# Robot vacuum and mop cleaner

**Who it is for**
- Homes with hard floors and rugs, often with pets, whose owners want floors swept and wiped while they are out.
- The buyer is a brand that sells online. Units travel singly by parcel, and each return eats the margin of several sales.

**Price and volume**
- Cheap end of the robots that map a home; cost matters at every choice.
- 50,000 a year.

**What it must do**
- Sweep, vacuum and wipe in one pass, reaching along walls and into corners.
- Map rooms and clean in ordered rows, also in the dark.
- Carry 240 ml of water and at least 200 ml of dust; payload 0.27 kg.
- Clean for 2 hours on a charge. Rated power 32 W, battery 14.8 V nominal.
- Travel at 0.25 m/s or faster.
- Cross 15 mm door thresholds.
- Never drive off a stair; notice furniture at a push of 5 N or less.

**Size and mass**
- Passes under furniture 110 mm above the floor.
- Body within a 360 mm circle, soft brushes apart.
- No more than 4 kg with its battery, tank empty.

**Must fit**
- Our charging dock: two contacts 83.4 mm apart, 112 mm ahead of the body's centre, 19 V and 0.6 A.

**Life in the home and in the post**
- Indoor use among hair, grit and spilt water.
- Survives drops from 0.8 m in its carton.
- Brushes, filter and cloth change without tools, so that a worn part is a spare sold and not a return.
- IEC 60335-2-2 for safety; UN 38.3 for shipping the battery.

## Design

## What the brief comes down to
At 3.3 kg the robot weighs 32 N. The hard cases are a 15 mm threshold under the belly, a full tank behind the wheels, and a collision at full speed. Height is the scarcest dimension.

## 1. Everything side by side under 110 mm
Four 18650 cells, two by two, stand 37.4 mm high. A dust chamber over them would need about 30 mm more, plus some 7 mm of walls: 74 mm. From 110 mm, 10 mm of ground clearance, 18.6 mm of turret and 12 mm of skins and floors leave 69 mm. So nothing large is stacked. The battery and blower lie in front, the roller behind the axle, and dust and water in a rear drawer. The height comes to 97 mm.

A camera would save the turret, but it fails in the dark. A bought lidar looks out through an 11 mm high window. The cover's three legs shade about 10 degrees each, which the robot's own movement must fill in.

## 2. One cartridge for dust and water
Two separate boxes would need a second wall and a gap along about 260 mm of shared border. At 45 mm high and 3.4 mm thick, that costs 40 ml. Instead the tank wraps round the dust chamber in one welded polycarbonate cartridge. About 5,400 mm² of plan by 45.6 mm of height gives the 240 ml, with little to spare. The dust chamber, 144 x 53 x 30 mm, holds about 225 ml. The price is that both come out together.

The water sits about 104 mm behind the axle and would lift the caster. A steel block of 20 x 40 x 39 mm, 245 g, sits 99 mm ahead of it: 24 kg·mm against the water's 25.

## 3. Wheels that reach down
Fixed wheels standing 10 mm proud would hang 5 mm in the air once the belly rests on a 15 mm threshold. Each wheel therefore swings on an arm, from 10 to 28 mm proud. A tension spring presses it down with 6 N when out and 10 N when in (14.5 N x 43 / 62 mm).

The gears run along the arm, outboard of the wheel. Two stages of 7.5:1 would end in a 60 mm gear, whose case would clear the floor by under 3 mm inside a 70 mm tyre. Three stages of 4, 4 and 3.5 give 56:1 with a last gear of 28 mm.

- **Wheels:** 3 W at 5,600 rpm is 5.1 mN·m; times 56, less losses, about 0.2 N·m. That pushes with 5.7 N per wheel. Held at 82 rpm, below the 100 rpm that this allows, the wheels drive at 0.30 m/s.
- **Peak:** 0.8 N·m puts 57 N on the last teeth. The ten-tooth pinion sees about 46 MPa, so it is glass-filled nylon, good for about 110 when moist; its acetal mate sees less, against 65. Rated load gives a quarter of this. A 688 ball bearing carries the wheel, and a journal in the lid steadies the shaft.
- **Roller:** 10:1 from a 9 W motor gives 0.05 N·m at 1,250 rpm, or 2.5 N at the bristle tips.
- **Side brush:** 37:1 from a 0.6 W motor gives 0.057 N·m before losses and covers the 0.03 N·m that 0.5 N at a 60 mm reach needs.

## 4. Dirt in, clean air out
The roller sweeps backward against a rubber scraper, up a ramp and through a 66 x 18 mm throat. Air leaves through a HEPA filter in the bin's lid, then a duct, the blower and a channel that ends in a foam pad behind the left grille. Rubber lips seal the cartridge to its bay. The blower floats on rubber washers.

A pump in the cartridge feeds three drip holes over the cloth. A blind port and two plated contacts at the rear carry nothing.

## 5. Feeling furniture and stairs
The bumper moves 10 mm, and the optical switches trip after about 1.5 mm. Stopping from 0.30 m/s in the remaining 8.5 mm takes 5.3 m/s², or 17 N, at the limit of the tyres' grip or beyond it. A shorter stroke would hit its stop harder. So the robot must slow down near furniture that it sees: from 0.20 m/s, 8 N is enough. V-shaped slots on two posts let a glancing hit push the bumper sideways and back.

Three cliff sensors look down at the front and sides. Each wheel also has a drop switch.

## Making it
- **Shells, chassis, cartridge, gears:** injection moulded, which suits 50,000 a year. Most walls are 1.6 to 3.2 mm with 0.6 degrees of draft; windows let the mould reach under hooks.
- **Materials:** PC-ABS for the chassis and main shells, PC for the cartridge, PA6-GF30 for gear cases and wheel housings.
- **Motor pinions:** metal injection moulded steel, bonded on D-cut shafts.
- **Foams, cloth, mounts:** die cut. **Tyres, lips, blades:** pressed rubber.
- **Caster stem:** cold headed. **Counterweight:** sawn bar. **Charging pads:** stamped brass.
- **Bought:** motors, blower, lidar, pump, battery pack, bearings, sensors. One 2.6 x 8 mm screw serves everywhere but on the motors' faces.

## Cables
The main board has 18 sockets along its edges for plug-in leads. The wheel and bumper leads have slack for movement. The lidar and key leads have loops, so they plug in while the top shell stands beside the robot.

## Assembly and service
1. Build the gearboxes; fit caster, paddles and bump switches to the chassis.
2. Fit roller and side-brush gearboxes, wheel arms, housings and springs.
3. Fit blower, duct and counterweight, then the bottom cover, main board and leads.
4. Set in the grilles and slide in the cartridge; fit lidar and keys to the top shell and close it with eight screws from below.
5. Fit bumper, buttons and top panel, then battery, roller and guard.
6. Clip on the mop and the side brush.

The side brush clicks off, the guard has two finger latches, the filter frame pulls out and the cloth is on hook and loop. The battery sits behind two screws.

## Check against the brief
| Target | Verdict |
|---|---|
| Under 110 mm | Met: 97 mm; about 103 mm with the bigger pack |
| 360 mm circle | Met: 323 mm, measured over the bumper's rubber |
| 4 kg | Met: 3.3 kg |
| 240 ml water, 200 ml dust, 0.27 kg | Met by volume: about 240 and 225 ml; balance with a full tank to be tested |
| 2 hours | **Missed at 32 W**: 38.5 Wh lasts 1.2 hours; 2 hours needs an average of 19 W, on a quiet setting. Before release the pack must grow to at least 64 Wh, or 4.3 Ah, to last 2 hours at 32 W: 21700 cells, two by two, make it 6 mm taller and 5 mm longer. That takes a new bay, a body about 103 mm high, a side-brush motor set further forward, and more cost. None of this is in the model yet, which still has the 18650 pack and the 97 mm body |
| 32 W | **Missed at full load**, else to be tested: the motors, pump and lidar add up to 40 W at their full ratings, so the main board holds the blower to 12 W. That makes about 30 W by the ratings, and costs about a third of the suction. But the 15.6 W of the wheel, roller and side-brush motors is shaft power: at full load and an assumed 65% efficiency they draw 24 W, and the sum is about 39 W. It stays within 32 W only while they work at about two thirds of their load or less; above that the main board must slow the blower further, to about 5 W at full load |
| 14.8 V battery | Met |
| 0.25 m/s | Met in the open: 0.30 m/s; near furniture it must slow to 0.20 m/s |
| 15 mm threshold | To be tested: the nose clears 18 mm, and lifting half the laden weight at each wheel takes 17.5 N x 29 mm = 0.5 N·m of the 0.8 N·m peak, but grip and the 26 mm caster will decide; if they fail, tread and caster must grow |
| Stairs | To be tested; no sensor looks down at the rear, so the software must let the robot reverse only over floor already covered |
| 5 N push | To be tested: estimated at 3 N |
| Dock | Met: pads of 21 x 18 mm at the given places, and a charger for 19 V and 0.6 A |
| Tool-free wear parts | Met |
| Sweeping, vacuuming and wiping in one pass; mapping in the dark; walls and corners | To be tested on hard floors; **rugs missed** while the mop is on; **walls and corners missed**: beside a wall the side brush ends 7 mm short and the cloth 20 mm, and the brush stays 43 mm out of corners. Its reach must grow from 60 to at least 67 mm, and the buyer be asked what may stay unwiped and in corners |
| Hair, grit and spilt water; 0.8 m drops; IEC 60335-2-2; UN 38.3 | To be tested |
| Cheap end of the market | Not costed: parts and moulds have still to be priced |

Two more weak spots: the cloth doesn't lift, so the owner takes the mop off for rugs; and about 55 mm of water, or 5.4 mbar, stands on the pump's valves when parked. They are bought to open at 10 mbar or more, but grit may still make them leak, so the tank's drains need a strainer, which has yet to be drawn. An owner who is out can't take the mop off, so with it on the robot must keep off rugs marked on its map and leave them unswept. Whether these may wait for a separate run is for the buyer to say before release: a lifting mop, which the model doesn't have, costs a motor and height.

design.py (build123d, millimetres) builds the pieces and their assembly, and ends with product, the parts list, where each made piece names the folder of its shop programs. Its other words: bodies: what moves as one, the first standing still; joins: how the copies of a body hold; joints: a tree, each at 0 in the pose drawn; stops: copies that meet at the end of a range; couples: gears, screws, belts and cables; followers: pushed along until they touch; springs: their two ends; cables: drawn only; order: each copy with the way it comes from, and how far; show: about six seconds of the product at work; beside: lies by the product; bends: pressed aside as the other moves; limbs: a latch, tab or flap that bends as part of its piece; yearly: how many are made in a year; spec: the ratings, loads, sizes and flows of such a product; drives: what moves each axis; tools: tool points with their payload. Part 1 of 5:

FILE: design.py
"""Z = 0 is the top of the turret and +z points to the floor in use; +y is forward; +x is the robot's left.
With the wheels pushed in the floor lies at z = 97: cloth and roller reach 1 mm past it, the side brush 2 mm.
Shells have their origin on the robot's axis; gear cases have theirs on their output shaft."""
import functools
import math

from build123d import *


SIDES = (1, -1)  # left, right
DRAFT = 0.6
SKIN, WALL, THIN = 2.4, 2.0, 1.6
FILLET, BOSS_FILLET, SHUT_OFF = 1, 0.6, 3  # inside corners have half a wall's radius; faces on which the mould's halves shut lean this many degrees
PILOT, CLEAR, BOSS, PILOT_DEPTH = 2.1, 2.9, 5.8, 7.4  # for 2.6 mm thread-forming screws

# Body
BODY_R, FLAT_R, LIP_R = 159.5, 132, 145
TOP_Z, SEAM_Z, RIM_Z, UNDER_Z = 18.6, 28.5, 79.5, 87
PANEL_T, SHELL_T, FLOOR_T, COVER_T, RIB = 3, 3.2, 3.2, 2.5, 1.8
SHELL_Z, BASE_Z = TOP_Z + PANEL_T, UNDER_Z - COVER_T
CEILING_Z, FLOOR_Z = SHELL_Z + SHELL_T, BASE_Z - FLOOR_T
PANEL_R, SHOULDER_Y = 152, -8
TUBE_Z, TUBE_BORE = 40, 7.5
CHASSIS_SPRUE = (-2, 12)
BODY_SCREWS = [(s * x, y) for x, y in ((61.5, 122), (82.5, 18), (149.5, -13), (132, -71)) for s in SIDES]
GRILLE_FROM, GRILLE_TO, GRILLE_Z, GRILLE_TIP_Z = -3, -39.6, 76.5, 77.4
SLOT_Z, SLOT_PITCH, SLOT_HIGH, SLOT_ROWS = 34.5, 3.8, 2, 10
LONG_SLOTS = [(-37.8, -26.9), (-26.1, -15.6), (-14.8, -4.6)]
SHORT_SLOTS = [(-36.8, -30.3), (-29.5, -24), (-23.2, -18.2), (-17.4, -13.2), (-12.4, -8.8), (-8, -5.2)]
PAD_X, PAD_Y, PAD_W, PAD_L, PAD_T, PAD_Z = 41.7, 112, 21, 18, 0.5, 87.5
PAD_CORNER, PAD_TAB, PAD_LEG, PAD_BEND, PAD_RELIEF = 1, 4.8, 15, 0.5, 0.8  # a pad's two push-on tabs, 4.8 x 0.5 to DIN 46244: width, length, inside radius and reliefs
CLIFFS = [(0, 143.7, 0), (140.8, 34, -76.5), (-140.8, 34, 76.5)]  # x, y, turn
CLIFF_Z = 82.4
SKID_X, SKID_Y, SKID_L, SKID_Z = 9, 148.4, 5.6, 79  # two ramps lift the nose on to an 18 mm threshold
RESET_AT, HALL_AT = (-146, -24), (-124, -60)
RESET_SCREWS, RESET_Z = [(-140, -35), (-122.5, -47)], 74
SPEAKER_AT, SPEAKER_D, SPEAKER_Z = (131, -45), 23, 76

# Battery: four 18650 cells, two by two
DOOR = (-65.5, -17, 2.5, 81)
DOOR_SCREWS, DOOR_EAR_Z = [(-69.5, 23), (-69.5, 58.5)], 82.6
TONGUE_L, GATE_STUB = 2.2, 0.8  # the tongues of battery cover and guard, and the room beyond them for the stub of a gate
BAY, BAY_Z = (-61.5, -21, 5.5, 78), 45
PACK, PACK_PAD = (37.4, 69, 37.4), (18, 56, 3)

# Counterweight: without it a full tank lifts the caster
WEIGHT, WEIGHT_R, WEIGHT_ANGLE, WEIGHT_SEAT_Z = (20, 40, 39), 133.3, 50, 79

# Drive wheels
AXLE_Y, AXLE_Z, WHEEL_X, WHEEL_W, WHEEL_R, HUB_R = -6.5, 80, 94.5, 15.5, 35, 29
TREAD_BLOCKS, TREAD_DEPTH, TREAD_LONG = 20, 2, 6.8
WELL_IN, WELL_STEP, WELL_OUT = 92.7, 112, 130.2
WELL_REAR, WELL_ARM, WELL_FRONT = -42.8, -23.2, 32.3
ARM_X, ARM_SPLIT, ARM_W = 111, 13, 17
PIVOT_Y, PIVOT_Z, PIVOT_D, ARM_SWING = 56.5, 73, 3, 16.3  # 18 mm at the wheel
PIVOT_L, PIVOT_DEEP, PIVOT_CAP, PIVOT_PLAY = 14, 5.4, 4.5, 0.4  # a pin's length, its depth in its seat, the cap over it, and its end play
PIVOT_SEAT = (WELL_IN - PIVOT_DEEP - PIVOT_PLAY, WELL_OUT + 0.2 + PIVOT_PLAY)
ARM_SLOPE = -24  # line of the gear train
HOUSING_REAR, HOUSING_FRONT, HOUSING_ROOF, HOOD_ROOF, HOUSING_WALL = -24.6, 60.5, 38, 23.6, 1.8  # the hood clears the fitted tyre by 3 mm
HOOD_Y = (-35.5, 23.7)
HOUSING_SCREWS = [(103, -49), (136.3, 8), (110, 66.7)]
HORN_Y, HORN_Z, HORN_D, HOOK_Y, HOOK_T, SPRING_X = 42, 32.5, 4, -15, 3.4, 117.5
DROP_SWITCH_AT = (103, 33.9)

# Gears: teeth, module, profile shift
PINION, FIRST_WHEEL = (12, 0.5, 0.3), (48, 0.5, -0.3)
STAGE_PINION, STAGE_WHEEL = (12, 0.6, 0.3), (48, 0.6, -0.3)
LAST_PINION, LAST_WHEEL = (10, 0.8, 0.3), (35, 0.8, -0.3)
IDLER, ROLLER_WHEEL = (36, 0.6, -0.3), (30, 0.6, 0.3)
SIDE_WHEEL, SIDE_PINION, SIDE_OUTPUT = (66, 0.5, -0.3), (10, 0.5, 0.3), (68, 0.5, -0.3)
TOOTH_PLAY, GEAR_PIN, CASE_WALL, CASE_FLOOR, GEAR_ROOM = 0.05, 2, 1.4, 1.5, 0.7
FACE_370, FACE_385 = (17, 3, 6.4, 1.5, 2), (16, 2.5, 10, 2.6, 2.3)  # faces of can motors: hole spacing, thread, boss, its height, D-cut shaft
SHAFT_FLAT = 0.5
SHAFT_GATE = 2.3  # the output gear's gate lies this far from the middle of its shaft's end

# Roller and guard
ROLLER_Y, ROLLER_Z, ROLLER_R, CORE_D, CORE_BORE = -28.5, 78, 20.2, 18, 11.6
CORE_FROM, CORE_TO, ROLLER_TURN, ROLLER_ROWS, TUFT_PITCH = -63.5, 70, 3, 3, 3.15
TUNNEL_R, TUNNEL_FROM, TUNNEL_TO = 21, -76, 76.3
GUARD, OPENING = (-78, 86, -64.2, -3), (-71, 76, -44, -8.5)
GUARD_RIBS, GUARD_LATCHES, GUARD_TONGUES = (-22.5, 26), (-44, 46), (0, 68)
CATCH_Z, GUARD_SPRING_Z = 83, 70  # the guard's latches hook in here, and reach to here
GUARD_CROWN = [(-9, 87), (-25, 91.2), (-43, 92.6), (-55, 91), (-64.2, 87.6)]
ROLLER_BOX_X, ROLLER_BOX_W, HUMP_R, HUMP_BLEND, ROLLER_BOX_SEAT, ROLLER_FOOT = -78.6, 10.5, 14.6, 6, 81, 5.2
ROLLER_BOX_SCREWS, SADDLE_X = [(-82.5, -2), (-82.5, -48)], -48  # the rear screw, and the saddle under the motor
THROAT = (-33, 33, 58, 76)  # x and z of the dirt inlet

# Side brush
BRUSH_AT, DISH_R, DISH_Z, STUB, STUB_Z, STUB_TURN = (-94, 83.5), 31, 81, 6.4, 88, -20
SIDE_BOX_Z, SIDE_BOX_W = 62.3, 10
SIDE_BOX_SCREWS = [(-74.5, 71.5), (-47, 98.5)]
BRUSH_REACH, BRUSH_ARMS, BRUSH_DIP, BRUSH_LIES_AT, BRUSH_LIES_TURN = 60, 3, 12, (-62, 72), 16

# Caster
CASTER_Y, CASTER_WELL_R, CASTER_WELL_Z, CASTER_TURN = 113.5, 24, 61, -8
CUP_R, TRAIL, BARREL_Z, BARREL_R, BARREL_W = 21.5, 7, 84, 13, 22
STEM_D, SOCKET_Z = 4, 42  # the stem is greased

# Bumper
BUMPER_R, BUMPER_WALL, BUMPER_END_Y, BUMPER_STROKE = 160.5, 3, 3.2, 10
FLANGE_R, FLANGE_Z, STRIP_Z, STRIP_T, STRIP_R = 149, SHELL_Z + 0.3, 75.2, 3, 150.5
NOSE, NOSE_R = (0, -BUMPER_STROKE), FLANGE_R - 0.5  # the body's front, behind the bumper's stroke
STRIP_SCREW_R, STRIP_SCREW_ANGLES = 156, (5.3, 45, 78, 102, 135, 174.7)
WINDOW_ANGLES, WINDOW_Z, WINDOW_W, WINDOW_H = (20, 90, 160), 46, 34, 16
FRONT_TAB_Y, POST_X, POST_Y, POST_D, BUMPER_ROCK, BUMPER_SWAY = 128, 134, 20, 5, 1.5, 3.5  # it rocks about either post
SIDE_TRAVEL, SIDE_RAMP = 2.5, 55  # a glancing hit shifts it sideways and back along a ramp, which trips the switch on that side first
POSTS = [(s * POST_X, POST_Y) for s in SIDES]
PADDLE_PIVOT, PADDLE_TIP_X, PADDLE_Z, PADDLE_T = (17, 128), 50, 46.4, 3.4
PADDLE_HOOK_X, PADDLE_SPRING_Y, BUMP_SWITCH_AT, BUMP_SWITCH_Z = 33, 112, (21, 104.5), 52

# Lidar, buttons, boards and blower
LIDAR_Y, TURRET_R, TURRET_HOLE_R, MOUNT_R, MOUNT_Z = 12, 36, 39.8, 45, 29.4
TURRET_LEGS, LIDAR_EARS, LIDAR_MOTOR = (30, 150, 270), (90, 195, 335), (47, 245)
BUTTON_X, BUTTON_Y, BUTTON_D, KEY_SCREW_X, KEY_TRAVEL, KEY_PLAY = 10, 101, 12, 24, 0.25, 0.3
BOARD_Z, BOARD_T = 39, 1.6
BOARD_SCREWS, BOARD_PEG = [(-PAD_X, PAD_Y), (PAD_X, PAD_Y), (44, 22)], (-52, 22)  # a peg, so that no screw points at the cells
FAN_AT, FAN_R, FAN_Z, FAN_EARS, FAN_EAR_R, FAN_SEAT_Z = (30, 42), 33, 56.1, (15, 125, 235), 38.5, 74
FAN_H, FAN_OUTLET = 21, (36, 14, 31)  # its outlet faces the rear: how far out, and from where to where across
MOUNT_T, SPIGOT_D = 1.7, 5.2  # each ear floats between two rubber washers, squeezed to this; its screw clamps on the spigot
SPIGOT_Z = FAN_SEAT_Z - 2 * MOUNT_T - THIN
DUCT_R, DUCT_Z, DUCT_ROOF, DUCT_MOUTH_Y, DUCT_SCREWS = 22, 52.5, 42.5, -62.6, [(3, -11), (83, -11)]
DUCT_SEAT_Z, DUCT_WALL = DUCT_Z + THIN + 0.1, 1.8
AIR_PORT = (11, 47, 31.5, 41.5)  # x and z of the air outlet
EXHAUST_WELL = (39, TUNNEL_TO + WALL - 0.1, -31, FAN_AT[1] - FAN_OUTLET[0] - 2.2)
EXHAUST_LEG, EXHAUST_ANGLE, EXHAUST_R, EXHAUST_W = (-60.5, -45.2), -17, 152, 33  # the duct runs behind the left wheel, and flares to its mouth at the grille

# Cartridge
BIN_WALL_Y, BIN_Y, BIN_X, LEDGE_X, RAIL_END = -64.5, -68.5, 122, 106, -111.5
DECK_Z, WELD_Z, BIN_Z, KEEL_Z, SOLE_Z = 29, 49, 79, 83, 85.2
DUST_X, DUST_Y, KEEL_X, KEEL_Y, PASSAGE = 72, -124, 100, -114, 5  # a passage behind the dust chamber joins the tank's halves
LATCH_Y = DUST_Y - 2 * SKIN - PASSAGE
PORT, LATCH_X, LATCH_Z, LATCH_TRAVEL = (-25.5, 25.5, 60, 80), 35, (32, 53.5), 3.5
LATCH_PLATE_Z, LATCH_BACK_Z = 50, 53
LATCH_FILLET = 0.8  # in the latch's chamber, clear of its tongues
LATCH_GUIDE, LATCH_GUIDE_Z = (29, LATCH_X + 0.6, LATCH_Y - 2.9, LATCH_Y - 0.3), (33, 68)  # two tongues that run in rails of tub and top
OVERTRAVEL, TANK_WALL, LIP_T, LIP_COLLAR, LIP_HIGH = 0.9, 3, 1.2, 1.3, (2.3, 2.5)  # the cartridge goes this far past its catch; its inner walls; its two lip seals
LATCH_SPRING, LATCH_SEAT_Z, CATCH_Y = (31.5, -142), 70, LATCH_Y - 6
CONTACT_ANGLES, CONTACT_Z, CONTACT_R = (-65.8, -114.2), 38.5, 158.4
LID_X, LID_Y, HINGE_Y, HINGE_Z, LID_SWING = 66, -116.4, -72, 37.5, 98
FILTER, FILTER_Z, LID_Z = (-48, 48, -108.7, -75.2), 38.5, 49.5
HATCH, SEAL_W, SEAL_T, SEAL_SQUEEZE = (-61.8, 61.8, -112.8, -73), 4, 4, 1.3  # the dust chamber's mouth, and the lid's seal round it
FILLER_AT, FILLER_D, PLUG_TAB, VENT_AT, VENT_D = (-97, -90), 15, (7, 19), (88, -114), 8
PUMP_AT, PUMP_NOZZLES, PUMP_SCREW_Y, PUMP_Z = (85, -83), 4, -97, 68
DRAIN_X, DRAIN_Y, DRIPS, DRIP_Y = 86, -108, (-64, 0, 64), -96

# Mop
MOP_Y, MOP_Z, CLOTH_Z, CLOTH_T, CLOTH_R, BINDING = -72, 89.5, 92, 3, 158.5, 4.5  # the cloth has two plies
MOP_EAR, EAR_SPOT, MOP_NOTCH, MOP_LUG = (102, 135, -57), (126, -65.5), (46, 69), (54.8, -139)
TAPE, TAPE_PLACES = (22, 20), [(22, -136), (44, -83.5), (114, -83.5)]  # hook and loop patches


# Outlines
def polar(r, angle, about=(0, 0)):
    return (about[0] + r * math.cos(math.radians(angle)), about[1] + r * math.sin(math.radians(angle)))


def poly(*points, r=0):
    """A closed outline; a pair of points in a list is an arc through the first to the second."""
    edges, here = [], points[0]
    for step in (*points[1:], points[0]):
        arc = isinstance(step, list)
        there = step[1] if arc else step
        if math.dist(here, there) > 1e-6:
            edges.append(Edge.make_three_point_arc(here, step[0], there) if arc else Edge.make_line(here, there))
        here = there
    face = Face(Wire(edges))
    return face.fillet_2d(r, face.vertices()) if r else face


def rect(x0, x1, y0, y1, r=0):
    (x0, x1), (y0, y1) = sorted((x0, x1)), sorted((y0, y1))
    return poly((x0, y0), (x1, y0), (x1, y1), (x0, y1), r=r)


def tile(w, l, at=(0, 0), r=0, turn=0):
    return Pos(*at) * Rot(0, 0, turn) * rect(-w / 2, w / 2, -l / 2, l / 2, r)


def disc(d, at=(0, 0)):
    return Pos(*at) * Face(Wire.make_circle(d / 2))


def slot(a, b, w):
    """Round-ended, from centre a to centre b."""
    way = math.degrees(math.atan2(b[1] - a[1], b[0] - a[0]))
    at_a, at_b = ([polar(w / 2, way + k, p) for k in turns] for p, turns in ((a, (90, 180, 270)), (b, (-90, 0, 90))))
    return poly(at_a[0], at_a[1:], at_b[0], at_b[1:])


def sector(r0, r1, a0, a1, about=(0, 0)):
    inner, outer = ([polar(r, a, about) for a in (a0, (a0 + a1) / 2, a1)] for r in (r0, r1))
    return poly(outer[0], outer[1:], inner[2], [inner[1], inner[0]])


def faces_of(outlines):
    return [f for o in outlines for f in faces_of(o)] if isinstance(outlines, (list, tuple)) else list(outlines.faces())


def upward(face):
    return face if face.normal_at().Z > 0 else -face


def merged(*outlines):
    first, *rest = map(upward, faces_of(outlines))
    return first.fuse(*rest).clean()


def both(outlines):
    """The outlines and their mirror images across the centre line."""
    return [g for f in faces_of(outlines) for g in (f, f.mirror(Plane.YZ))]


def pitch_r(gear):
    return gear[0] * gear[1] / 2


def tip_r(gear):
    return pitch_r(gear) + gear[1] * (1 + gear[2])


def root_r(gear):
    return pitch_r(gear) - gear[1] * (1.25 - gear[2])


def teeth(gear):
    """20 degree involute teeth, the first on +x."""
    count, module, shift = gear
    pressure = math.radians(20)
    base, root, tip = pitch_r(gear) * math.cos(pressure), root_r(gear), tip_r(gear)
    involute = lambda a: math.tan(a) - a
    half = lambda r: math.degrees((math.pi / 2 + 2 * shift * math.tan(pressure) - TOOTH_PLAY / module) / count + involute(pressure) - involute(math.acos(min(base / r, 1))))
    low = max(base, root)
    middle, points = (low + tip) / 2, []
    for k in range(count):
        at = lambda r, side: polar(r, 360 * k / count + side * half(r))
        points += [at(root, -1), at(low, -1), [at(middle, -1), at(tip, -1)], at(tip, 1), [at(middle, 1), at(low, 1)], at(root, 1)]
    return poly(*points)


# Features. Each acts on the part that is being built; the outline holds at `start` and narrows by the draft toward `end`.
ALONG_X, ALONG_Y = Plane.YZ, Plane.XZ  # outlines in (y, z) and (x, z); ALONG_Y runs toward -y


def prisms(outlines, start, end, draft=DRAFT, on=Plane.XY):
    plane, way, solids = on.offset(start), on.z_dir * math.copysign(1, end - start), []
    for face in faces_of(outlines):
        solid = extrude(plane * upward(face), abs(end - start), dir=way, mode=Mode.PRIVATE).solid()
        if draft:
            sides = [f for f in solid.faces() if abs(f.normal_at().dot(way)) < 0.5]
            solid = solid.draft(sides, Plane(plane.origin, z_dir=way), draft)
        solids.append(solid)
    return solids


def prism(*args, **words):
    return prisms(*args, **words)[0]


def pad(*args, **words):
    add(prisms(*args, **words))


def pocket(*args, **words):
    add(prisms(*args, **words), mode=Mode.SUBTRACT)


def rounded(solid, r, rim_z):
    """Rounds the solid's ridges, but for those at the height of its rim."""
    normals = {}
    for face in solid.faces():
        for edge in face.edges():
            normals.setdefault(edge, []).append(face.normal_at(edge @ 0.5))
    ridges = [edge for edge, both_ways in normals.items() if both_ways[0].get_angle(both_ways[-1]) > 5 and not solid.is_inside(edge @ 0.5 + (both_ways[0] - both_ways[-1]) * 0.1)]
    return solid.fillet(r, [edge for edge in ridges if abs(edge.center().Z - rim_z) > 0.01])


def cups(outlines, start, end, r=FILLET, draft=DRAFT):
    """Prisms with their far ends and their corners rounded."""
    return [rounded(solid, r, start) for solid in prisms(outlines, start, end, draft)]


def hollow(*args, **words):
    add(cups(*args, **words), mode=Mode.SUBTRACT)


def blended(solids, base, r=FILLET):
    """What stands of the solids on a base, each with a fillet round its foot."""
    joined = [(base + solid, solid) for solid in solids]
    return [s for whole, solid in joined for s in (whole.fillet(r, new_edges(base, solid, combined=whole)) - base).solids()]


def roots(solids, z, r=FILLET, way=-1):
    """The same on a floor at height z, from which they stand toward `way`."""
    return blended(solids, prism(disc(800), z, z - 50 * way, 0), r)


def rods(d, places, start, end, on=Plane.XY):
    return prisms([disc(d, at) for at in places], start, end, 0, on)


def bore(*args, **words):
    add(rods(*args, **words), mode=Mode.SUBTRACT)


def turned(*profile, at=(0, 0), start=0, arc=360):
    """A profile of (radius, z) turned about an upright axis."""
    face = Rot(0, 0, start) * (Plane.XZ * poly(*profile))
    return Pos(*at) * revolve(face, Axis.Z, arc, mode=Mode.PRIVATE).solid()


def lead_in(d, z, way, at=(0, 0), size=0.4):
    """Chamfers the mouth, at z, of a hole that runs toward `way`."""
    add(turned((0, z), (d / 2 + size, z), (d / 2 - 0.1, z + way * (size + 0.1)), (0, z + way * (size + 0.1)), at=at), mode=Mode.SUBTRACT)


def tip_chamfer(d, z, way, size=0.4):
    """Chamfers the end, at z, of a shaft that runs toward `way`."""
    add(turned((d / 2 - size, z), (d / 2 + 0.3, z), (d / 2 + 0.3, z + way * (size + 0.3))), mode=Mode.SUBTRACT)


def facing(angle, z=0):
    """The plane through the robot's axis whose normal points outward at that angle; its y is the robot's z."""
    return Plane((0, 0, z), x_dir=(*polar(1, angle + 90), 0), z_dir=(*polar(1, angle), 0))


def lean(rise, angle=DRAFT):
    return abs(rise) * math.tan(math.radians(angle))


def built(make):
    """Each piece is built once."""
    return functools.cache(make)


def mirrored(part, about=Plane.YZ):
    with BuildPart() as piece:
        add(mirror(part, about, mode=Mode.PRIVATE))
    return piece.part


# Gear trains: shaft centres, from the output back to the motor, in each case's own plane
def train(*stages):
    centres = [(0, 0)]
    for wheel, pinion, way in stages:
        centres.append(polar(pitch_r(wheel) + pitch_r(pinion), way, centres[-1]))
    return centres


def phases(stages, first=0):
    """The turn of each shaft at which its teeth mesh."""
    turns = [first]
    for wheel, pinion, way in stages:
        turns.append(way + 180 + 180 / pinion[0] - (turns[-1] - way) * wheel[0] / pinion[0])
    return turns


WHEEL_STAGES = [(LAST_WHEEL, LAST_PINION, ARM_SLOPE), (STAGE_WHEEL, STAGE_PINION, ARM_SLOPE), (FIRST_WHEEL, PINION, ARM_SLOPE)]  # 56:1
ROLLER_STAGES = [(ROLLER_WHEEL, IDLER, -60), (IDLER, STAGE_PINION, -61), (FIRST_WHEEL, PINION, -144.5)]  # 10:1
SIDE_STAGES = [(SIDE_OUTPUT, SIDE_PINION, 55), (SIDE_WHEEL, PINION, -15)]  # 37:1
WHEEL_TRAIN, ROLLER_TRAIN, SIDE_TRAIN = train(*WHEEL_STAGES), train(*ROLLER_STAGES), train(*SIDE_STAGES)
ARM_EARS = [polar(20.1, ARM_SLOPE + 63.4), polar(20.1, ARM_SLOPE - 63.4), polar(18.2, ARM_SLOPE + 65.5, WHEEL_TRAIN[2])]
ROLLER_EARS = [(-7.6, -15.9), polar(18.6, -35, ROLLER_TRAIN[2]), polar(17.5, 170, ROLLER_TRAIN[3])]
SIDE_EARS = [polar(22.3, 192), polar(16.6, -25, SIDE_TRAIN[2])]
EAR_D, CUP_D, CUP_DEEP = 5.6, 7.6, 2.4  # the heads of the roller case's screws lie in cups, clear of the wheel housing


def motor_screws(stages, face=FACE_370):
    return [polar(face[0] / 2, stages[-1][2] + k, train(*stages)[-1]) for k in (90, -90)]


# ---------------------------------------------------------------- Bottom cover and chassis
def underside_z(r):
    return UNDER_Z - max(r - FLAT_R, 0) * (UNDER_Z - RIM_Z) / (BODY_R - FLAT_R)


@built
def underside(depth, play=0):
    """All that lies behind the underside, `depth` in from its face: the flat, and with `play` its slope and the brush dish."""
    far = 320
    with BuildPart() as body:
        add(turned((0, -40), (far, -40), (far - 4 * play, underside_z(far) - depth), (FLAT_R - 4 * play, UNDER_Z - depth), (0, UNDER_Z - depth), start=-90))
        dish = [(0, DISH_Z), (18, DISH_Z), (2 * DISH_R - 18, 2 * UNDER_Z - DISH_Z), (0, 2 * UNDER_Z - DISH_Z)]
        add(turned(*[(r, z - depth - play) for r, z in dish], at=BRUSH_AT, start=135), mode=Mode.SUBTRACT)
    return body.part


def hump(depth, x0, x1):
    """The bulge over the roller's gear case."""
    return prism(disc(2 * (HUMP_R - depth), (ROLLER_Y, ROLLER_Z)), x0, x1, 0, ALONG_X)


def blended_hump(x0, x1):
    """The bulge's outside, which runs out into the flat in a blend on each side."""
    outline = merged(disc(2 * HUMP_R, (ROLLER_Y, ROLLER_Z)), rect(ROLLER_Y - HUMP_R - 2, ROLLER_Y + HUMP_R + 2, BASE_Z, UNDER_Z)).faces()[0]
    feet = [v for v in outline.vertices() if abs(v.Y - UNDER_Z) < 0.01 and abs(v.X - ROLLER_Y) < HUMP_R]
    return prism(outline.fillet_2d(HUMP_BLEND, feet), x0, x1, 0, ALONG_X)


def tunnel(r, x0, x1, top):
    """The roller's trough: round below its axis, with drafted walls and ends."""
    rear, front, spread = ROLLER_Y - r, ROLLER_Y + r, lean(top - ROLLER_Z)
    profile = poly((rear - spread, top), (rear, ROLLER_Z), [(ROLLER_Y, ROLLER_Z - r), (front, ROLLER_Z)], (front + spread, top))
    return prism(profile, x0 - 1, x1 + 1, 0, ALONG_X) & prism(rect(x0, x1, rear - 3, front + 3), top, ROLLER_Z - r - 1)


def housing_plan(out, r=0):
    """The wheel housing's inside, grown by `out`."""
    x0, x1, x2 = WELL_IN - out, WELL_STEP + out, WELL_OUT + out
    y0, y1, y2 = WELL_REAR - out, HOUSING_REAR - out, HOUSING_FRONT + out
    return poly((x0, y0), (x1, y0), (x1, y1), (x2, y1), (x2, y2), (x0, y2), r=r)


def pivot_bosses():
    """Round the inner and the outer pivot pin of the left arm; chassis and housing each have one half."""
    return [rect(PIVOT_SEAT[0] - 1.4, WELL_IN, PIVOT_Y - 3, HOUSING_FRONT + HOUSING_WALL), rect(WELL_OUT - PIVOT_DEEP, WELL_OUT + 0.6, PIVOT_Y - 2.6, HOUSING_FRONT + 0.6)]


def hood_plan(out):
    """The inside of the hood over the left tyre, grown by `out`."""
    taper = lean(PIVOT_Z - HOUSING_ROOF)
    return rect(*grown((WELL_IN + taper, WELL_STEP - taper, *HOOD_Y), out))


def bay_openings():
    """Side cores through the wall of the cartridge bay: dirt, air, pump contacts and the guard's catches."""
    far, inside = 200, -BIN_WALL_Y - 0.4
    throat = prism(rect(*THROAT, 3), -BIN_Y, -ROLLER_Y, DRAFT, ALONG_Y) + prism(rect(*grown(THROAT, LIP_T + 0.03), 3 + LIP_T), -BAY_REAR - LIP_COLLAR - 0.3, far, 0, ALONG_Y)
    holes = [rect(*AIR_PORT, 2), tile(11.2, 7.2, (PUMP_AT[0], WELD_Z)), *[rect(x - 7, x + 7, CATCH_Z - 3.5, CATCH_Z) for x in GUARD_LATCHES]]
    return [(throat - tunnel(TUNNEL_R, TUNNEL_FROM, TUNNEL_TO, UNDER_Z)).solids().sort_by(SortBy.VOLUME)[-1], *prisms(holes, inside, far, 0, ALONG_Y)]


def cliff_tiles(w, l, r=0):
    return [tile(w, l, (x, y), r, turn) for x, y, turn in CLIFFS]


FAN_SCREWS = [polar(FAN_EAR_R, a, FAN_AT) for a in FAN_EARS]
WHEEL_SCREWS = [(s * x, y) for s in SIDES for x, y in HOUSING_SCREWS]
PADS = [(s * PAD_X, PAD_Y) for s in SIDES]
PADDLE_PIVOTS = [(s * PADDLE_PIVOT[0], PADDLE_PIVOT[1]) for s in SIDES]
BUMP_SWITCHES = [(s * BUMP_SWITCH_AT[0], BUMP_SWITCH_AT[1]) for s in SIDES]
SIDE_SEAT_Z = SIDE_BOX_Z + SIDE_BOX_W + THIN
ARM_STOP = (AXLE_Y + ARM_EARS[2][0], AXLE_Z + ARM_EARS[2][1] + EAR_D / 2)
BAY_REAR, BAY_SIDE = BIN_WALL_Y - 2.6, BIN_X + 0.5
PACK_AT = ((BAY[0] + BAY[1]) / 2, (BAY[2] + BAY[3]) / 2)
PACK_LEAD = (BAY[1] - 9.5, BAY[3])
WEIGHT_AT = polar(WEIGHT_R, WEIGHT_ANGLE, NOSE)


def grown(box, by):
    return box[0] - by, box[1] + by, box[2] - by, box[3] + by


def wheel_wells(arm_y=WELL_ARM, inset=0):
    x0, x1, x2, y0 = WELL_IN + inset, WELL_STEP - inset, WELL_OUT - inset, WELL_REAR + inset
    return both(poly((x0, y0), (x1, y0), (x1, arm_y), (x2, arm_y), (x2, WELL_FRONT), (x0, WELL_FRONT), r=1.2))


def door_wells():
    return [merged(disc(10.6, at), rect(at[0], BAY[0] + 1, at[1] - 5.3, at[1] + 5.3)) for at in DOOR_SCREWS]


def pad_slots(w, l):
    return [tile(w, l, (x, y + s * (PAD_L - PAD_T) / 2)) for x, y in PADS for s in SIDES]


@built
def make_bottom_cover():
    shoulder = [(BODY_R + 1, SHOULDER_Y - 1), (LIP_R - 0.1, 5.5)]
    beside_bay = rect(BAY_SIDE, 170, -170, 0)
    with BuildPart() as piece:
        # Shoulders, screw wells, rails of the cartridge, groove of the grilles, seats of speaker and reset board
        pad(both(poly((156.3, -6.3), (145, 4.6), (143.3, 2.9), (156.3, -9.6))), UNDER_Z - 3, SEAM_Z)
        pad([disc(TUBE_BORE + 3.8, at) for at in BODY_SCREWS], UNDER_Z, TUBE_Z)
        pad(both(rect(LEDGE_X + 1, LEDGE_X + 3, BAY_REAR - 0.3, -100)), BIN_Z + 0.2, UNDER_Z, -DRAFT)
        pad(both(sector(153, 154.8, -25, -15)), GRILLE_Z, UNDER_Z, -DRAFT)
        pad([disc(BOSS, at) for at in RESET_SCREWS], RESET_Z + BOARD_T, UNDER_Z, -DRAFT)
        pad(disc(SPEAKER_D + 3.4, SPEAKER_AT) - disc(SPEAKER_D - 2.4, SPEAKER_AT), SPEAKER_Z - 2.5, UNDER_Z, -DRAFT)
        add(underside(COVER_T / 2), mode=Mode.INTERSECT)

        # Skin: full width behind the bumper, drawn in beside it, open over the cartridge
        front = poly((-shoulder[0][0], shoulder[0][1]), (-shoulder[1][0], shoulder[1][1]), [(0, LIP_R), shoulder[1]], shoulder[0], (BODY_R + 1, -170), (-BODY_R - 1, -170))
        bay = rect(-BAY_SIDE, BAY_SIDE, -175, BAY_REAR) - (rect(-170, 170, -175, 0) - rect(-LEDGE_X, LEDGE_X, -176, 1) & disc(300))
        add((underside(0) - underside(COVER_T)) & prism((front - sector(BODY_R, 260, -179, -1)) - bay, 70, 95, 0))
        pad(both(sector(BODY_R - 2.1, BODY_R, GRILLE_TO - 1, GRILLE_FROM - 0.3) & beside_bay), RIM_Z - 1.5, GRILLE_Z, 0)
        pad(both(rect(LEDGE_X + 0.5, LEDGE_X + 3, -99, RAIL_END)), BIN_Z + 0.2, BIN_Z + 3.2, 0)  # the rails reach behind the full cartridge's centre of mass
        add(blended_hump(-WELL_IN - 1, GUARD[0]) & prism(rect(-WELL_IN, GUARD[0] - 0.3, -50, 0), BASE_Z + 0.5, 95))
        add(hump(COVER_T, -WELL_IN + HOUSING_WALL, GUARD[0]) & prism(rect(-WELL_IN + HOUSING_WALL + 0.1, -70, -50, 0), BASE_Z - 0.5, 95), mode=Mode.SUBTRACT)

        # Openings for wheels, guard, battery cover and caster
        pocket([*wheel_wells(), rect(*grown(GUARD, 0.3), 1), merged(rect(*grown(DOOR, 0.2), 2), door_wells()), disc(2 * CASTER_WELL_R, (0, CASTER_Y))], BASE_Z - 2, 95, 0)
        lead_in(2 * CASTER_WELL_R, UNDER_Z, -1, (0, CASTER_Y), 0.7)

        # Ring round the side brush's stub
        bore(33.6, [BRUSH_AT], 70, 95)
        add(turned((7, 77.5), (7, 79.5), (11.2, 79.5), (11.8, 83.5), (16.4, 83.5), (17.2, DISH_Z - 0.5), (17.2, DISH_Z - COVER_T), (15.2, DISH_Z - COVER_T), (15, 81.5), (13.6, 81.5), (13.3, 77.5), at=BRUSH_AT))

        # Seats of the charging pads
        pad([tile(27, 24, at, 2) for at in PADS], UNDER_Z - 1.5, PAD_Z, 0)
        pocket(pad_slots(PAD_TAB + 0.6, 1.6), BASE_Z, PAD_Z, 0)

        # Pockets of the cliff sensors
        add([p & underside(0.05) for p in prisms(cliff_tiles(27, 9.4, 2), CLIFF_Z - 1, UNDER_Z, 0)])
        pad(cliff_tiles(27, 9.4, 2), CLIFF_Z + 1, CLIFF_Z - 3.4)
        skid = poly((SKID_Y - 0.8, SKID_Z - 0.5), (SKID_Y + SKID_L, SKID_Z - 0.5), (SKID_Y + SKID_L, SKID_Z), (SKID_Y, CLIFF_Z + 1), (SKID_Y - 0.8, CLIFF_Z + 1))
        add([prism(skid, s * (SKID_X - RIB / 2), s * (SKID_X + RIB / 2), 0, ALONG_X) for s in SIDES])
        pocket(cliff_tiles(22.4, 6.4), CLIFF_Z - 3.4, CLIFF_Z)
        pocket(cliff_tiles(20.4, 4.6, 0.8), CLIFF_Z - 1, UNDER_Z, 0)
        pocket(cliff_tiles(20.4, 4.6, 0.8), CLIFF_Z + 1, UNDER_Z, -20)  # their mouths flare

        # Screw holes, the reset hole, the label's recess and the blank seat of a carpet sensor
        pocket([disc(TUBE_BORE, at) for at in BODY_SCREWS], UNDER_Z, TUBE_Z + WALL)
        add([*rods(CLEAR, BODY_SCREWS, TUBE_Z, TUBE_Z + 3), *rods(6.6, ROLLER_BOX_SCREWS[:1], BASE_Z, UNDER_Z), *rods(2, [RESET_AT], 78, UNDER_Z)], mode=Mode.SUBTRACT)
        bore(PILOT, RESET_SCREWS, RESET_Z, RESET_Z + BOARD_T + PILOT_DEPTH - 0.4)
        bore(SPEAKER_D + 0.3, [SPEAKER_AT], SPEAKER_Z - 2.5, SPEAKER_Z)
        bore(9, [CHASSIS_SPRUE, ROLLER_BOX_SCREWS[1]], BASE_Z, BASE_Z + 0.9)  # room for the mark of the chassis' sprue, and for a screw's head
        pocket([poly((0, 21), (59, 21), (59, 57), (55, 61), (0, 61), r=1), disc(17, (82, 88))], UNDER_Z - 0.3, UNDER_Z + 1, 0)
    return piece.part


def tongue_slots():
    return [rect(BAY[1] - 1, DOOR[1] + TONGUE_L + GATE_STUB, y - 5.3, y + 5.3) for _, y in DOOR_SCREWS]


def lead_notch(inside):
    """The notch for the pack's socket, from `inside` the battery bay out through its wall."""
    x, y = PACK_LEAD
    return prism(rect(x - 4.5, x + 4.5, y - inside, y + 5), BAY_Z + 9, BAY_Z - 3, -SHUT_OFF)


def front_wall(a0, a1, inset=0):
    return sector(NOSE_R - inset - FLOOR_T, NOSE_R - inset, a0, a1, NOSE)

@built
def make_chassis():
    caster, guard = (0, CASTER_Y), grown(GUARD, 0.3)
    side = WELL_OUT + HOUSING_WALL + 0.3
    plan = merged(disc(2 * NOSE_R, NOSE) & rect(-side, side, HOUSING_REAR - 2.1, 170), rect(-WELL_STEP - 2.1, WELL_STEP + 2.1, BAY_REAR + 1, 0), both(rect(side - 3, side, 40, 60.2)), [disc(BOSS + 2, at) for at in WHEEL_SCREWS], both(rect(WELL_OUT, HOUSING_SCREWS[1][0], 4.1, 11.9)))
    over_floor = prism(plan, FLOOR_Z + 1, FLOOR_Z - 2 * FILLET, 0)

    def stand(solids):
        """Adds walls, with fillets where they stand on the floor."""
        add(solids + [foot & over_floor for foot in roots(solids, FLOOR_Z)])

    with BuildPart() as piece:
        # Front wall, which bears on the top shell; battery bay, caster well, towers of the main board
        high_walls = prisms([front_wall(35, 62, 0.2), front_wall(85, 95, 0.2)], UNDER_Z, TUBE_Z)
        low_walls = prisms([front_wall(68, 86, 0.2), front_wall(94, 112, 0.2)], UNDER_Z, BUMP_SWITCH_Z + 2)
        slope = prism(disc(400), 60, 95, 0) - underside(COVER_T + FLOOR_T)
        feet = blended(low_walls, slope) + roots(high_walls[1:], CASTER_WELL_Z - FLOOR_T)
        add(high_walls + low_walls + [foot & prism(disc(2 * NOSE_R - 4, NOSE), TUBE_Z, 95, 0) for foot in feet])
        stand(cups(rect(*grown(BAY, FLOOR_T), 4.8), UNDER_Z, BAY_Z - SKIN, FILLET + SKIN))
        stand(prisms(disc(2 * (CASTER_WELL_R + FLOOR_T), caster) & rect(-40, 40, 0, NOSE_R + NOSE[1] + 0.3), UNDER_Z, CASTER_WELL_Z - FLOOR_T))
        stand(prisms([disc(10.4, at) for at in PADS], UNDER_Z, BOARD_Z + 7.5))
        webs = both(rect(CASTER_WELL_R + 1, PAD_X - 4.3, PADDLE_SPRING_Y - 1.4, PADDLE_SPRING_Y + 1.4))
        stand(prisms(webs, UNDER_Z, BUMP_SWITCH_Z))
        frame = merged(disc(2 * (CASTER_WELL_R + FLOOR_T), caster), webs, [disc(10.4, at) for at in PADS]).faces()[0]
        corners = [v for v in frame.vertices() if abs(abs(v.Y - PADDLE_SPRING_Y) - 1.4) < 0.01]
        pad(frame.fillet_2d(FILLET, corners) & rect(-PAD_X, PAD_X, PADDLE_SPRING_Y - 5, PADDLE_SPRING_Y + 5), UNDER_Z, CASTER_WELL_Z - FLOOR_T)
        # Well of the blower
        stand(prisms([sector(FAN_R + 1.5, FAN_R + 1.5 + SKIN, a0, a1, FAN_AT) for a0, a1 in ((26, 114), (136, 224), (246, 281))], UNDER_Z, FAN_Z))
        # Seats of the wheel housings, stops of the arms, screw bosses and ribs
        stand(prisms(both(housing_plan(HOUSING_WALL, 1.2) - housing_plan(0, 1.2) - poly((129, 63), (133, 59.5), (133, 63))), PIVOT_Z, UNDER_Z, -DRAFT))
        pad(both(pivot_bosses()), PIVOT_Z, UNDER_Z, -DRAFT)
        pad(both(rect(ARM_X + 6, ARM_X + 9, ARM_STOP[0] - 3, ARM_STOP[0] + 3)), ARM_STOP[1], UNDER_Z, -DRAFT)
        bosses = [p for places, z in ((WHEEL_SCREWS, PIVOT_Z), (SIDE_BOX_SCREWS, SIDE_SEAT_Z)) for p in prisms([disc(BOSS, at) for at in places], z, UNDER_Z, -DRAFT)]
        add(blended(bosses, slope, BOSS_FILLET))
        stand(prisms([disc(8, at) for at in FAN_SCREWS], FAN_SEAT_Z, UNDER_Z, -DRAFT))
        pad([disc(SPIGOT_D, at) for at in FAN_SCREWS], SPIGOT_Z, FAN_SEAT_Z, -DRAFT)
        ribs = [tile(116, RIB, (45, 81.5)), tile(RIB, 91, (-13, 44)), tile(105, RIB, (39, 1.6)), tile(RIB, 35, (74, 98.5)), tile(RIB, 37, (98, 80)), tile(63, RIB, (56.5, 98)), tile(28, RIB, (-77.5, 41)), tile(28, RIB, (-77.5, 8))]
        stand(prisms(merged(ribs), UNDER_Z, FLOOR_Z - 7))
        gussets = merged([tile(RIB, 17, (x, BIN_WALL_Y + 7.5)) for x in (-96, -70, 72, 96)], rect(-BAY_SIDE, BAY_SIDE, BAY_REAR, BIN_WALL_Y)).faces()[0]
        stand(prisms(gussets.fillet_2d(1.2, [v for v in gussets.vertices() if abs(v.Y - BIN_WALL_Y) < 0.01 and abs(v.X) < 100]) & rect(-BAY_SIDE, BAY_SIDE, BAY_REAR, 0), UNDER_Z, DUCT_SEAT_Z))
        stand(prisms(tile(WEIGHT[0] + 5, WEIGHT[1] + 6, polar(-0.3, WEIGHT_ANGLE, WEIGHT_AT), turn=WEIGHT_ANGLE), UNDER_Z, WEIGHT_SEAT_Z - 20))
        add(underside(COVER_T + FLOOR_T / 2), mode=Mode.INTERSECT)

        # Wall of the cartridge bay, the floor, and the counterweight's pocket
        wall = merged(rect(-BAY_SIDE - SKIN, BAY_SIDE + SKIN, BAY_REAR, BIN_WALL_Y), both(poly((BAY_SIDE, BIN_WALL_Y - 1), (BAY_SIDE, -96.5), (BAY_SIDE + SKIN, -93.5), (BAY_SIDE + SKIN, BIN_WALL_Y - 1))))
        wall = wall.faces()[0].fillet_2d(FILLET, [wall.vertices().sort_by_distance((s * BAY_SIDE, BAY_REAR))[0] for s in SIDES])
        stops = prisms(both(rect(LEDGE_X + 4, LEDGE_X + 10, BIN_Y + OVERTRAVEL - lean(UNDER_Z - WELD_Z), BIN_WALL_Y - 1)), UNDER_Z, BIN_Z - 8)  # of the cartridge
        add((prism(wall, UNDER_Z, CEILING_Z) + stops) & underside(COVER_T, 0.2))
        add((underside(COVER_T, 0.2) - underside(COVER_T + FLOOR_T)) & prism(plan, 60, 95, 0))
        hollow(tile(WEIGHT[0] + 1.2, WEIGHT[1] + 1.2, WEIGHT_AT, turn=WEIGHT_ANGLE), WEIGHT_SEAT_Z - 21, WEIGHT_SEAT_Z + FILLET)
        pad(tile(WEIGHT[0] - 3, WEIGHT[1] - 3, WEIGHT_AT, 1, WEIGHT_ANGLE), WEIGHT_SEAT_Z + 2 * FILLET, WEIGHT_SEAT_Z)  # its seat stands clear of the fillets

        # Roller tunnel, its throat, the room of the guard's latches and the cradle of the roller's bearing
        add(tunnel(TUNNEL_R + WALL, guard[0], TUNNEL_TO + WALL, BASE_Z - 1))
        stand([tunnel(TUNNEL_R + WALL, TUNNEL_FROM, TUNNEL_TO + WALL, BASE_Z - 1)])  # no fillet at the gear case
        vault, back_wall = tunnel(TUNNEL_R + WALL, -WELL_IN, WELL_IN, 95), prism(rect(-BAY_SIDE, BAY_SIDE, BAY_REAR - 5, BIN_WALL_Y), UNDER_Z, CEILING_Z)
        room = prisms(rect(-62, 64, BAY_REAR + 1, ROLLER_Y - TUNNEL_R), FLOOR_Z + 0.5, THROAT[3])
        domes = prisms([rect(x - 9.2, x + 9.2, BAY_REAR + 1, GUARD_SPRING[0] + 3) for x in GUARD_LATCHES], THROAT[3] + 0.5, GUARD_SPRING_Z - 1 - WALL)
        throat = prisms(rect(THROAT[0] - WALL, THROAT[1] + WALL, BAY_REAR + 1, ROLLER_Y - 4), THROAT[3] + 0.5, THROAT[2] - 1.6)
        stand(room)
        add([foot & prism(rect(-62, 64, BIN_WALL_Y - 1, 0), THROAT[3], GUARD_SPRING_Z) for foot in roots(domes, THROAT[3])])
        add(domes + throat + blended(room + domes + throat, back_wall) + blended(room + throat, vault))
        bearing_box = prisms(rect(TUNNEL_TO + 1, guard[1] + WALL, ROLLER_Y - 6.6, ROLLER_Y + 6.6), FLOOR_Z + 0.5, ROLLER_Z - 6.5)
        stand(bearing_box)
        add(blended(bearing_box, prism(rect(0, TUNNEL_TO + WALL, -60, 0), BASE_Z - 1, TUBE_Z)))
        motor_y, motor_z = ROLLER_Y + ROLLER_TRAIN[3][0], ROLLER_Z + ROLLER_TRAIN[3][1]
        add(prism(tile(RIB, 20, (SADDLE_X, motor_y)), motor_z + 9, 66, -DRAFT) - rods(ROLLER_MOTOR[0] + 0.1, [(motor_y, motor_z)], SADDLE_X - 2, SADDLE_X + 2, ALONG_X))
        pad(disc(BOSS, DUCT_SCREWS[0]), DUCT_Z, 72, -DRAFT)
        pad(disc(BOSS, DUCT_SCREWS[1]), DUCT_Z, FLOOR_Z + 0.5, -DRAFT)
        pocket(disc(3, DUCT_SCREWS[1]), BASE_Z, DUCT_Z + PILOT_DEPTH + WALL)
        pad([rect(x - 8, x + 8, GUARD[3] - 4, GUARD[3] + 4.5) for x in GUARD_TONGUES], FLOOR_Z + 0.5, FLOOR_Z - 2.5)

        # Well that takes the blower's air over the tunnel into the duct
        well = prisms(rect(*EXHAUST_WELL) - rect(*grown(EXHAUST_WELL, -WALL), 1.5), FLOOR_Z + 0.5, DUCT_SEAT_Z)
        stand(well)
        cheeks = prisms([rect(x, x + WALL, -60, 0) for x in (EXHAUST_WELL[0], EXHAUST_WELL[1] - WALL)], FLOOR_Z + 0.5, 40)
        over_tunnel = prism(rect(0, EXHAUST_WELL[1] - 1, EXHAUST_WELL[2] + 1, ROLLER_Y + TUNNEL_R + 1), ROLLER_Z - 1, DUCT_SEAT_Z, 0)
        add([foot & over_tunnel for foot in blended(cheeks, vault)])
        pocket(rect(FAN_AT[0] + FAN_OUTLET[1], FAN_AT[0] + FAN_OUTLET[2], EXHAUST_WELL[3] - WALL - 0.5, EXHAUST_WELL[3] + 0.5), FAN_Z + FAN_H - 4, DUCT_SEAT_Z - 1, -DRAFT)
        add(rounded(tunnel(TUNNEL_R, TUNNEL_FROM, TUNNEL_TO, UNDER_Z), FILLET, UNDER_Z), mode=Mode.SUBTRACT)
        pocket([rect(x - 6.3, x + 6.3, GUARD[3] - 5.2, GUARD[3] + TONGUE_L + GATE_STUB) for x in GUARD_TONGUES], BASE_Z, FLOOR_Z - 0.5)  # the guard's tongues tip and slide back in these
        hollow(rect(-60, 62, BIN_WALL_Y + 0.1, ROLLER_Y - TUNNEL_R - WALL), BASE_Z, THROAT[3] + WALL)
        hollow([rect(x - 7.3, x + 7.3, BIN_WALL_Y - 0.05, GUARD_SPRING[0] + 1.1) for x in GUARD_LATCHES], BASE_Z, GUARD_SPRING_Z - 1)
        cradle = poly((ROLLER_Y - 4.7, UNDER_Z), (ROLLER_Y - 4.6, ROLLER_Z), [(ROLLER_Y, ROLLER_Z - 4.6), (ROLLER_Y + 4.6, ROLLER_Z)], (ROLLER_Y + 4.7, UNDER_Z))
        add(prism(cradle, -80, 90, 0, ALONG_X) & prism(rect(-79.5, guard[1] - 0.3, -40, -17), UNDER_Z, 70), mode=Mode.SUBTRACT)
        add(bay_openings(), mode=Mode.SUBTRACT)
        add([r for s in SIDES for r in rods(PIVOT_D + 0.15, [(PIVOT_Y, PIVOT_Z)], s * PIVOT_SEAT[0], s * PIVOT_SEAT[1], ALONG_X)], mode=Mode.SUBTRACT)
        pocket(both([tile(3, 3.6, (x, PIVOT_Y + 1.2)) for x in (WELL_IN - 3.6, WELL_OUT - 1.9)]), UNDER_Z, PIVOT_Z + 3.6)  # core the pivots' bosses

        # Battery bay, with the wells of the cover's screws and the notch for the pack's socket
        pad([slot(at, (BAY[0] - 4.5, at[1]), 13.4) for at in DOOR_SCREWS], FLOOR_Z + 0.5, DOOR_EAR_Z - 3.4)
        bosses = prisms([disc(BOSS, at) for at in DOOR_SCREWS], DOOR_EAR_Z - 2, DOOR_EAR_Z - 9)
        add(roots(bosses, DOOR_EAR_Z - 3.4, BOSS_FILLET))
        hollow(rect(*BAY, 2), UNDER_Z, BAY_Z)
        pack = tile(PACK[0] + 0.3, PACK[1] + 0.3, PACK_AT)
        pad([rib - pack for rib in (tile(BAY[1] - BAY[0] + 1, RIB, (PACK_AT[0], y)) for y in (14, 41, 68))] + [tile(RIB, BAY[3] - BAY[2] + 1, PACK_AT) - pack], BAY_Z - 0.5, BAY_Z + 28)
        pocket(door_wells(), UNDER_Z, DOOR_EAR_Z - THIN)
        bore(PILOT, DOOR_SCREWS, DOOR_EAR_Z, DOOR_EAR_Z - 9)
        add(lead_notch(3), mode=Mode.SUBTRACT)

        # Caster well with its socket; paddle pivots and switch bosses stand on its back, spring hooks on the webs beside it
        back = CASTER_WELL_Z - 1
        hollow(disc(2 * CASTER_WELL_R, caster), BASE_Z, CASTER_WELL_Z, FLOOR_T / 2)
        on_back = lambda outlines, end: add(roots(prisms(outlines, back, end), CASTER_WELL_Z - FLOOR_T, BOSS_FILLET))
        on_back(disc(8.6, caster), SOCKET_Z)
        bore(STEM_D + 0.15, [caster], CASTER_WELL_Z, SOCKET_Z)
        lead_in(STEM_D + 0.15, CASTER_WELL_Z, -1, caster)
        on_back([disc(7.6, at) for at in PADDLE_PIVOTS], PADDLE_Z + PADDLE_T + 0.1)
        add(rods(5.2, PADDLE_PIVOTS, PADDLE_Z + PADDLE_T + 1, PADDLE_Z - 0.2))
        on_back([disc(BOSS, at) for at in BUMP_SWITCHES], BUMP_SWITCH_Z)
        add(rods(2, [(s * PADDLE_HOOK_X, PADDLE_SPRING_Y) for s in SIDES], BUMP_SWITCH_Z + 1, PADDLE_Z - 1.5))
        pocket([disc(2.7, at) for at in PADDLE_PIVOTS], CASTER_WELL_Z + FLOOR_T / 2, PADDLE_Z + PILOT_DEPTH)
        pocket([disc(7, at) for at in PADS], BASE_Z, BOARD_Z + 9.5)
        pad([disc(BOSS, at) for at in PADS], BOARD_Z, BOARD_Z + 8.5, -DRAFT)
        add(roots(prisms(disc(4.2, BOARD_PEG), BOARD_Z, BAY_Z - 1, -DRAFT), BAY_Z - SKIN, BOSS_FILLET))
        pad(disc(CLEAR - 0.3, BOARD_PEG), BOARD_Z, BOARD_Z - BOARD_T)

        # Openings for wheels, gear cases, blower motor, the cover's screw wells, and the tabs and tongues of pads and battery cover
        pocket([*wheel_wells(HOUSING_REAR + 0.6, 0.2), rect(-WELL_IN + HOUSING_WALL + 0.3, guard[0], ROLLER_Y - 12, ROLLER_Y + 12)], FLOOR_Z - 1.5, 95, 0)
        pocket([*tongue_slots(), disc(34, FAN_AT), *pad_slots(PAD_TAB + 1.4, 3.4)], FLOOR_Z - 0.1, 95, 0)
        bore(35.4, [BRUSH_AT], DISH_Z - COVER_T - FLOOR_T, 95)
        bore(TUBE_BORE + 4, BODY_SCREWS, FLOOR_Z - 4, 95)

        # Sockets that locate the feet of the roller's gear case, and screw holes
        pad([tile(ROLLER_FOOT + 3, ROLLER_FOOT + 3, at, 1) for at in ROLLER_BOX_SCREWS], FLOOR_Z + 0.5, ROLLER_BOX_SEAT - 1.5)
        pocket([tile(ROLLER_FOOT + 0.15, ROLLER_FOOT + 0.15, at) for at in ROLLER_BOX_SCREWS], ROLLER_BOX_SEAT, ROLLER_BOX_SEAT - 2, -DRAFT)
        add([*rods(6.6, ROLLER_BOX_SCREWS, ROLLER_BOX_SEAT + WALL, BASE_Z), *rods(CLEAR, ROLLER_BOX_SCREWS, ROLLER_BOX_SEAT, BASE_Z)], mode=Mode.SUBTRACT)
        pocket([disc(PILOT, at) for at in FAN_SCREWS], SPIGOT_Z + PILOT_DEPTH, FLOOR_Z)
        pilots = ((WHEEL_SCREWS, PIVOT_Z), (FAN_SCREWS, SPIGOT_Z), (SIDE_BOX_SCREWS, SIDE_SEAT_Z), (DUCT_SCREWS, DUCT_Z), (BUMP_SWITCHES, BUMP_SWITCH_Z), (PADDLE_PIVOTS, PADDLE_Z + 0.8), (PADS, BOARD_Z - 0.4))
        add([r for places, z in pilots for r in rods(PILOT, places, z - 1, z + PILOT_DEPTH)], mode=Mode.SUBTRACT)
    return piece.part


@built
def make_counterweight():
    with BuildPart() as piece:
        pad(tile(*WEIGHT[:2]), 0, WEIGHT[2], 0)
    return piece.part


# ---------------------------------------------------------------- Top
def around_lidar(angles):
    return [polar(MOUNT_R, a, (0, LIDAR_Y)) for a in angles]


BUTTONS = [(s * BUTTON_X, BUTTON_Y) for s in SIDES]
KEY_SCREWS = [(s * KEY_SCREW_X, BUTTON_Y) for s in SIDES]
PANEL_PEGS = [(60, -30), (-95, 75)]
GRILLE_AT, GRILLE_T = (GRILLE_FROM + GRILLE_TO) / 2, 2.2


def across(angle):
    """How far from a grille's middle that angle lies."""
    return BODY_R * math.sin(math.radians(angle - GRILLE_AT))


GRILLE_TONGUE = (across(GRILLE_TO + 5.5), across(-9))


def bumper_tabs(grow, back):
    """The bumper's three guide tabs; with `back`, the room that they move in."""
    half = 10 + grow + (BUMPER_SWAY if back else 0)
    return [rect(-half, half, FRONT_TAB_Y - grow - back, 155), *both(rect(POST_X - 5 - grow - (SIDE_TRAVEL if back else 0), 155, POST_Y - 6.5 - grow - back, POST_Y + 16.5 + grow))]


@built
def make_top_shell():
    tray_z = CEILING_Z + 0.3
    mounts = around_lidar(TURRET_LEGS + LIDAR_EARS) + KEY_SCREWS
    with BuildPart() as piece:
        pad(merged(disc(2 * NOSE_R, NOSE) & rect(-170, 170, SHOULDER_Y - 1, 170), disc(2 * PANEL_R + 6) & rect(-170, 170, -170, SHOULDER_Y)), CEILING_Z, SHELL_Z)
        # Rear rim, rounded where it meets the top
        rim = [(PANEL_R + 0.3, SHELL_Z + 1), (PANEL_R + 0.3, TOP_Z + 0.6), (BODY_R - 3.1, TOP_Z + 0.6), [(BODY_R - 0.95, TOP_Z + 1.5), (BODY_R - 0.1, TOP_Z + 3.6)], (BODY_R, SEAM_Z), (BODY_R - 2.1, SEAM_Z), (BODY_R - 2.2, CEILING_Z - 0.2), (PANEL_R + 0.3, CEILING_Z - 0.2)]
        add(turned(*rim, start=180, arc=180) & prism(rect(-170, 170, -170, SHOULDER_Y + 0.1), TOP_Z - 10, SEAM_Z + 1, DRAFT))
        # Inside: grooves for the grilles, runners and catch for the cartridge, ribs and bosses
        pad(both(sector(153, 154.8, GRILLE_TO + 5, -9)), CEILING_Z - 1, SEAM_Z)
        ends = [rect(149.5, 165, GRILLE_TONGUE[0] - 1.9, GRILLE_TONGUE[0] - 0.15), rect(150.5, 165, GRILLE_TONGUE[1] + 0.15, GRILLE_TONGUE[1] + 1.9)]
        pad(both([Rot(0, 0, GRILLE_AT) * end & disc(2 * BODY_R - 3) for end in ends]), CEILING_Z - 1, SEAM_Z - 0.2)
        pad(front_wall(33, 147, 0.1), CEILING_Z - 1, TUBE_Z)
        pad([*both([rect(54, 56, -72, -146.5), rect(112, 114, -72, -108)]), rect(-14, 14, CATCH_Y - 2.4, CATCH_Y - 0.1)], DECK_Z - 0.3, CEILING_Z - 1, -DRAFT)
        front_ribs = [tile(222, RIB, (0, 85)), tile(250, RIB, (0, 66)), *both([tile(RIB, 125, (75, 52)), tile(RIB, 65, (41, 98.5)), tile(RIB, 33, (98, 82))])]
        rear_ribs = [tile(220, RIB, (0, -80)), tile(222, RIB, (0, -100)), tile(178, RIB, (0, -120)), *both([tile(RIB, 76, (22, -110)), tile(RIB, 52, (84, -98))])]
        pad(merged(front_ribs), CEILING_Z - 1, MOUNT_Z)
        pad(merged(rear_ribs), CEILING_Z - 1, CEILING_Z + 3, 0)
        pad(tile(240, RIB, (0, -58)), CEILING_Z - 1, CEILING_Z + 1.8, 0)
        pad([disc(BOSS, at) for at in BODY_SCREWS], TUBE_Z, CEILING_Z - 1, -DRAFT)
        pad([disc(BOSS, at) for at in mounts], MOUNT_Z, CEILING_Z - 1, -DRAFT)
        # Posts that keep the counterweight in its pocket and the main board on its peg
        for at, d, z in ((WEIGHT_AT, 7, WEIGHT_SEAT_Z - WEIGHT[2] - 0.6), (BOARD_PEG, 5, BOARD_Z - BOARD_T - 0.2)):
            pad(disc(d, at), z, CEILING_Z - 1, -DRAFT)
            pocket(disc(d - 2.6, at), z, CEILING_Z + 0.5)
        # Trays and posts that guide the bumper
        reach = disc(2 * NOSE_R - 0.4, NOSE)
        pad([tab & reach for tab in bumper_tabs(2.6, BUMPER_STROKE)], CEILING_Z - 0.8, tray_z + 1.8, 0)
        pocket(bumper_tabs(0.6, BUMPER_STROKE), SHELL_Z - 0.1, tray_z)
        pad([disc(POST_D, at) for at in POSTS], tray_z + 1, SHELL_Z)
        # Holes for turret, wheel hoods, buttons and screws
        pocket([disc(2 * TURRET_HOLE_R, (0, LIDAR_Y)), *both(hood_plan(HOUSING_WALL + 0.3))], CEILING_Z, SHELL_Z, -DRAFT)
        (x, y), far = PANEL_PEGS
        toward = math.degrees(math.atan2(far[1] - y, far[0] - x))
        pocket([disc(3.3, (x, y)), slot(polar(-1, toward, far), polar(1, toward, far), 3.3)], CEILING_Z, SHELL_Z, -DRAFT)
        bore(BUTTON_D - 2, BUTTONS, SHELL_Z, CEILING_Z)
        bore(BUTTON_D + 3.6, BUTTONS, SHELL_Z, SHELL_Z + 1.1 + KEY_TRAVEL + 2 * KEY_PLAY)
        add([*rods(PILOT, BODY_SCREWS, TUBE_Z - PILOT_DEPTH, TUBE_Z), *rods(PILOT, mounts, SHELL_Z, MOUNT_Z)], mode=Mode.SUBTRACT)
        pocket([disc(PILOT, at) for at in BODY_SCREWS], TUBE_Z - PILOT_DEPTH, CEILING_Z + 0.5)
    return piece.part


@built
def make_top_panel():
    with BuildPart() as piece:
        add(turned((0, TOP_Z), (PANEL_R - 0.6, TOP_Z), (PANEL_R, TOP_Z + 0.6), (PANEL_R, SHELL_Z), (0, SHELL_Z), start=45))
        add(rods(3, PANEL_PEGS, SHELL_Z, SHELL_Z + 2.8))
        add([*rods(2 * TURRET_HOLE_R, [(0, LIDAR_Y)], TOP_Z, SHELL_Z), *rods(BUTTON_D + 0.3, BUTTONS, TOP_Z, SHELL_Z)], mode=Mode.SUBTRACT)
    return piece.part


WINDOW_FROM, WINDOW_TO = 6.5, TOP_Z - 1  # the lidar looks out between these heights


def turret_cone():
    """The shut-off cone that forms the turret's three windows."""
    return turned((0, WINDOW_FROM), (TURRET_R, WINDOW_FROM), (TURRET_R + 0.055 * (40 - WINDOW_FROM), 40), (0, 40), start=TURRET_LEGS[0])


def between_feet():
    return [poly(polar(30, a + 9), polar(50, a + 9), polar(70, a + 60), polar(50, a + 111), polar(30, a + 111)) for a in TURRET_LEGS]
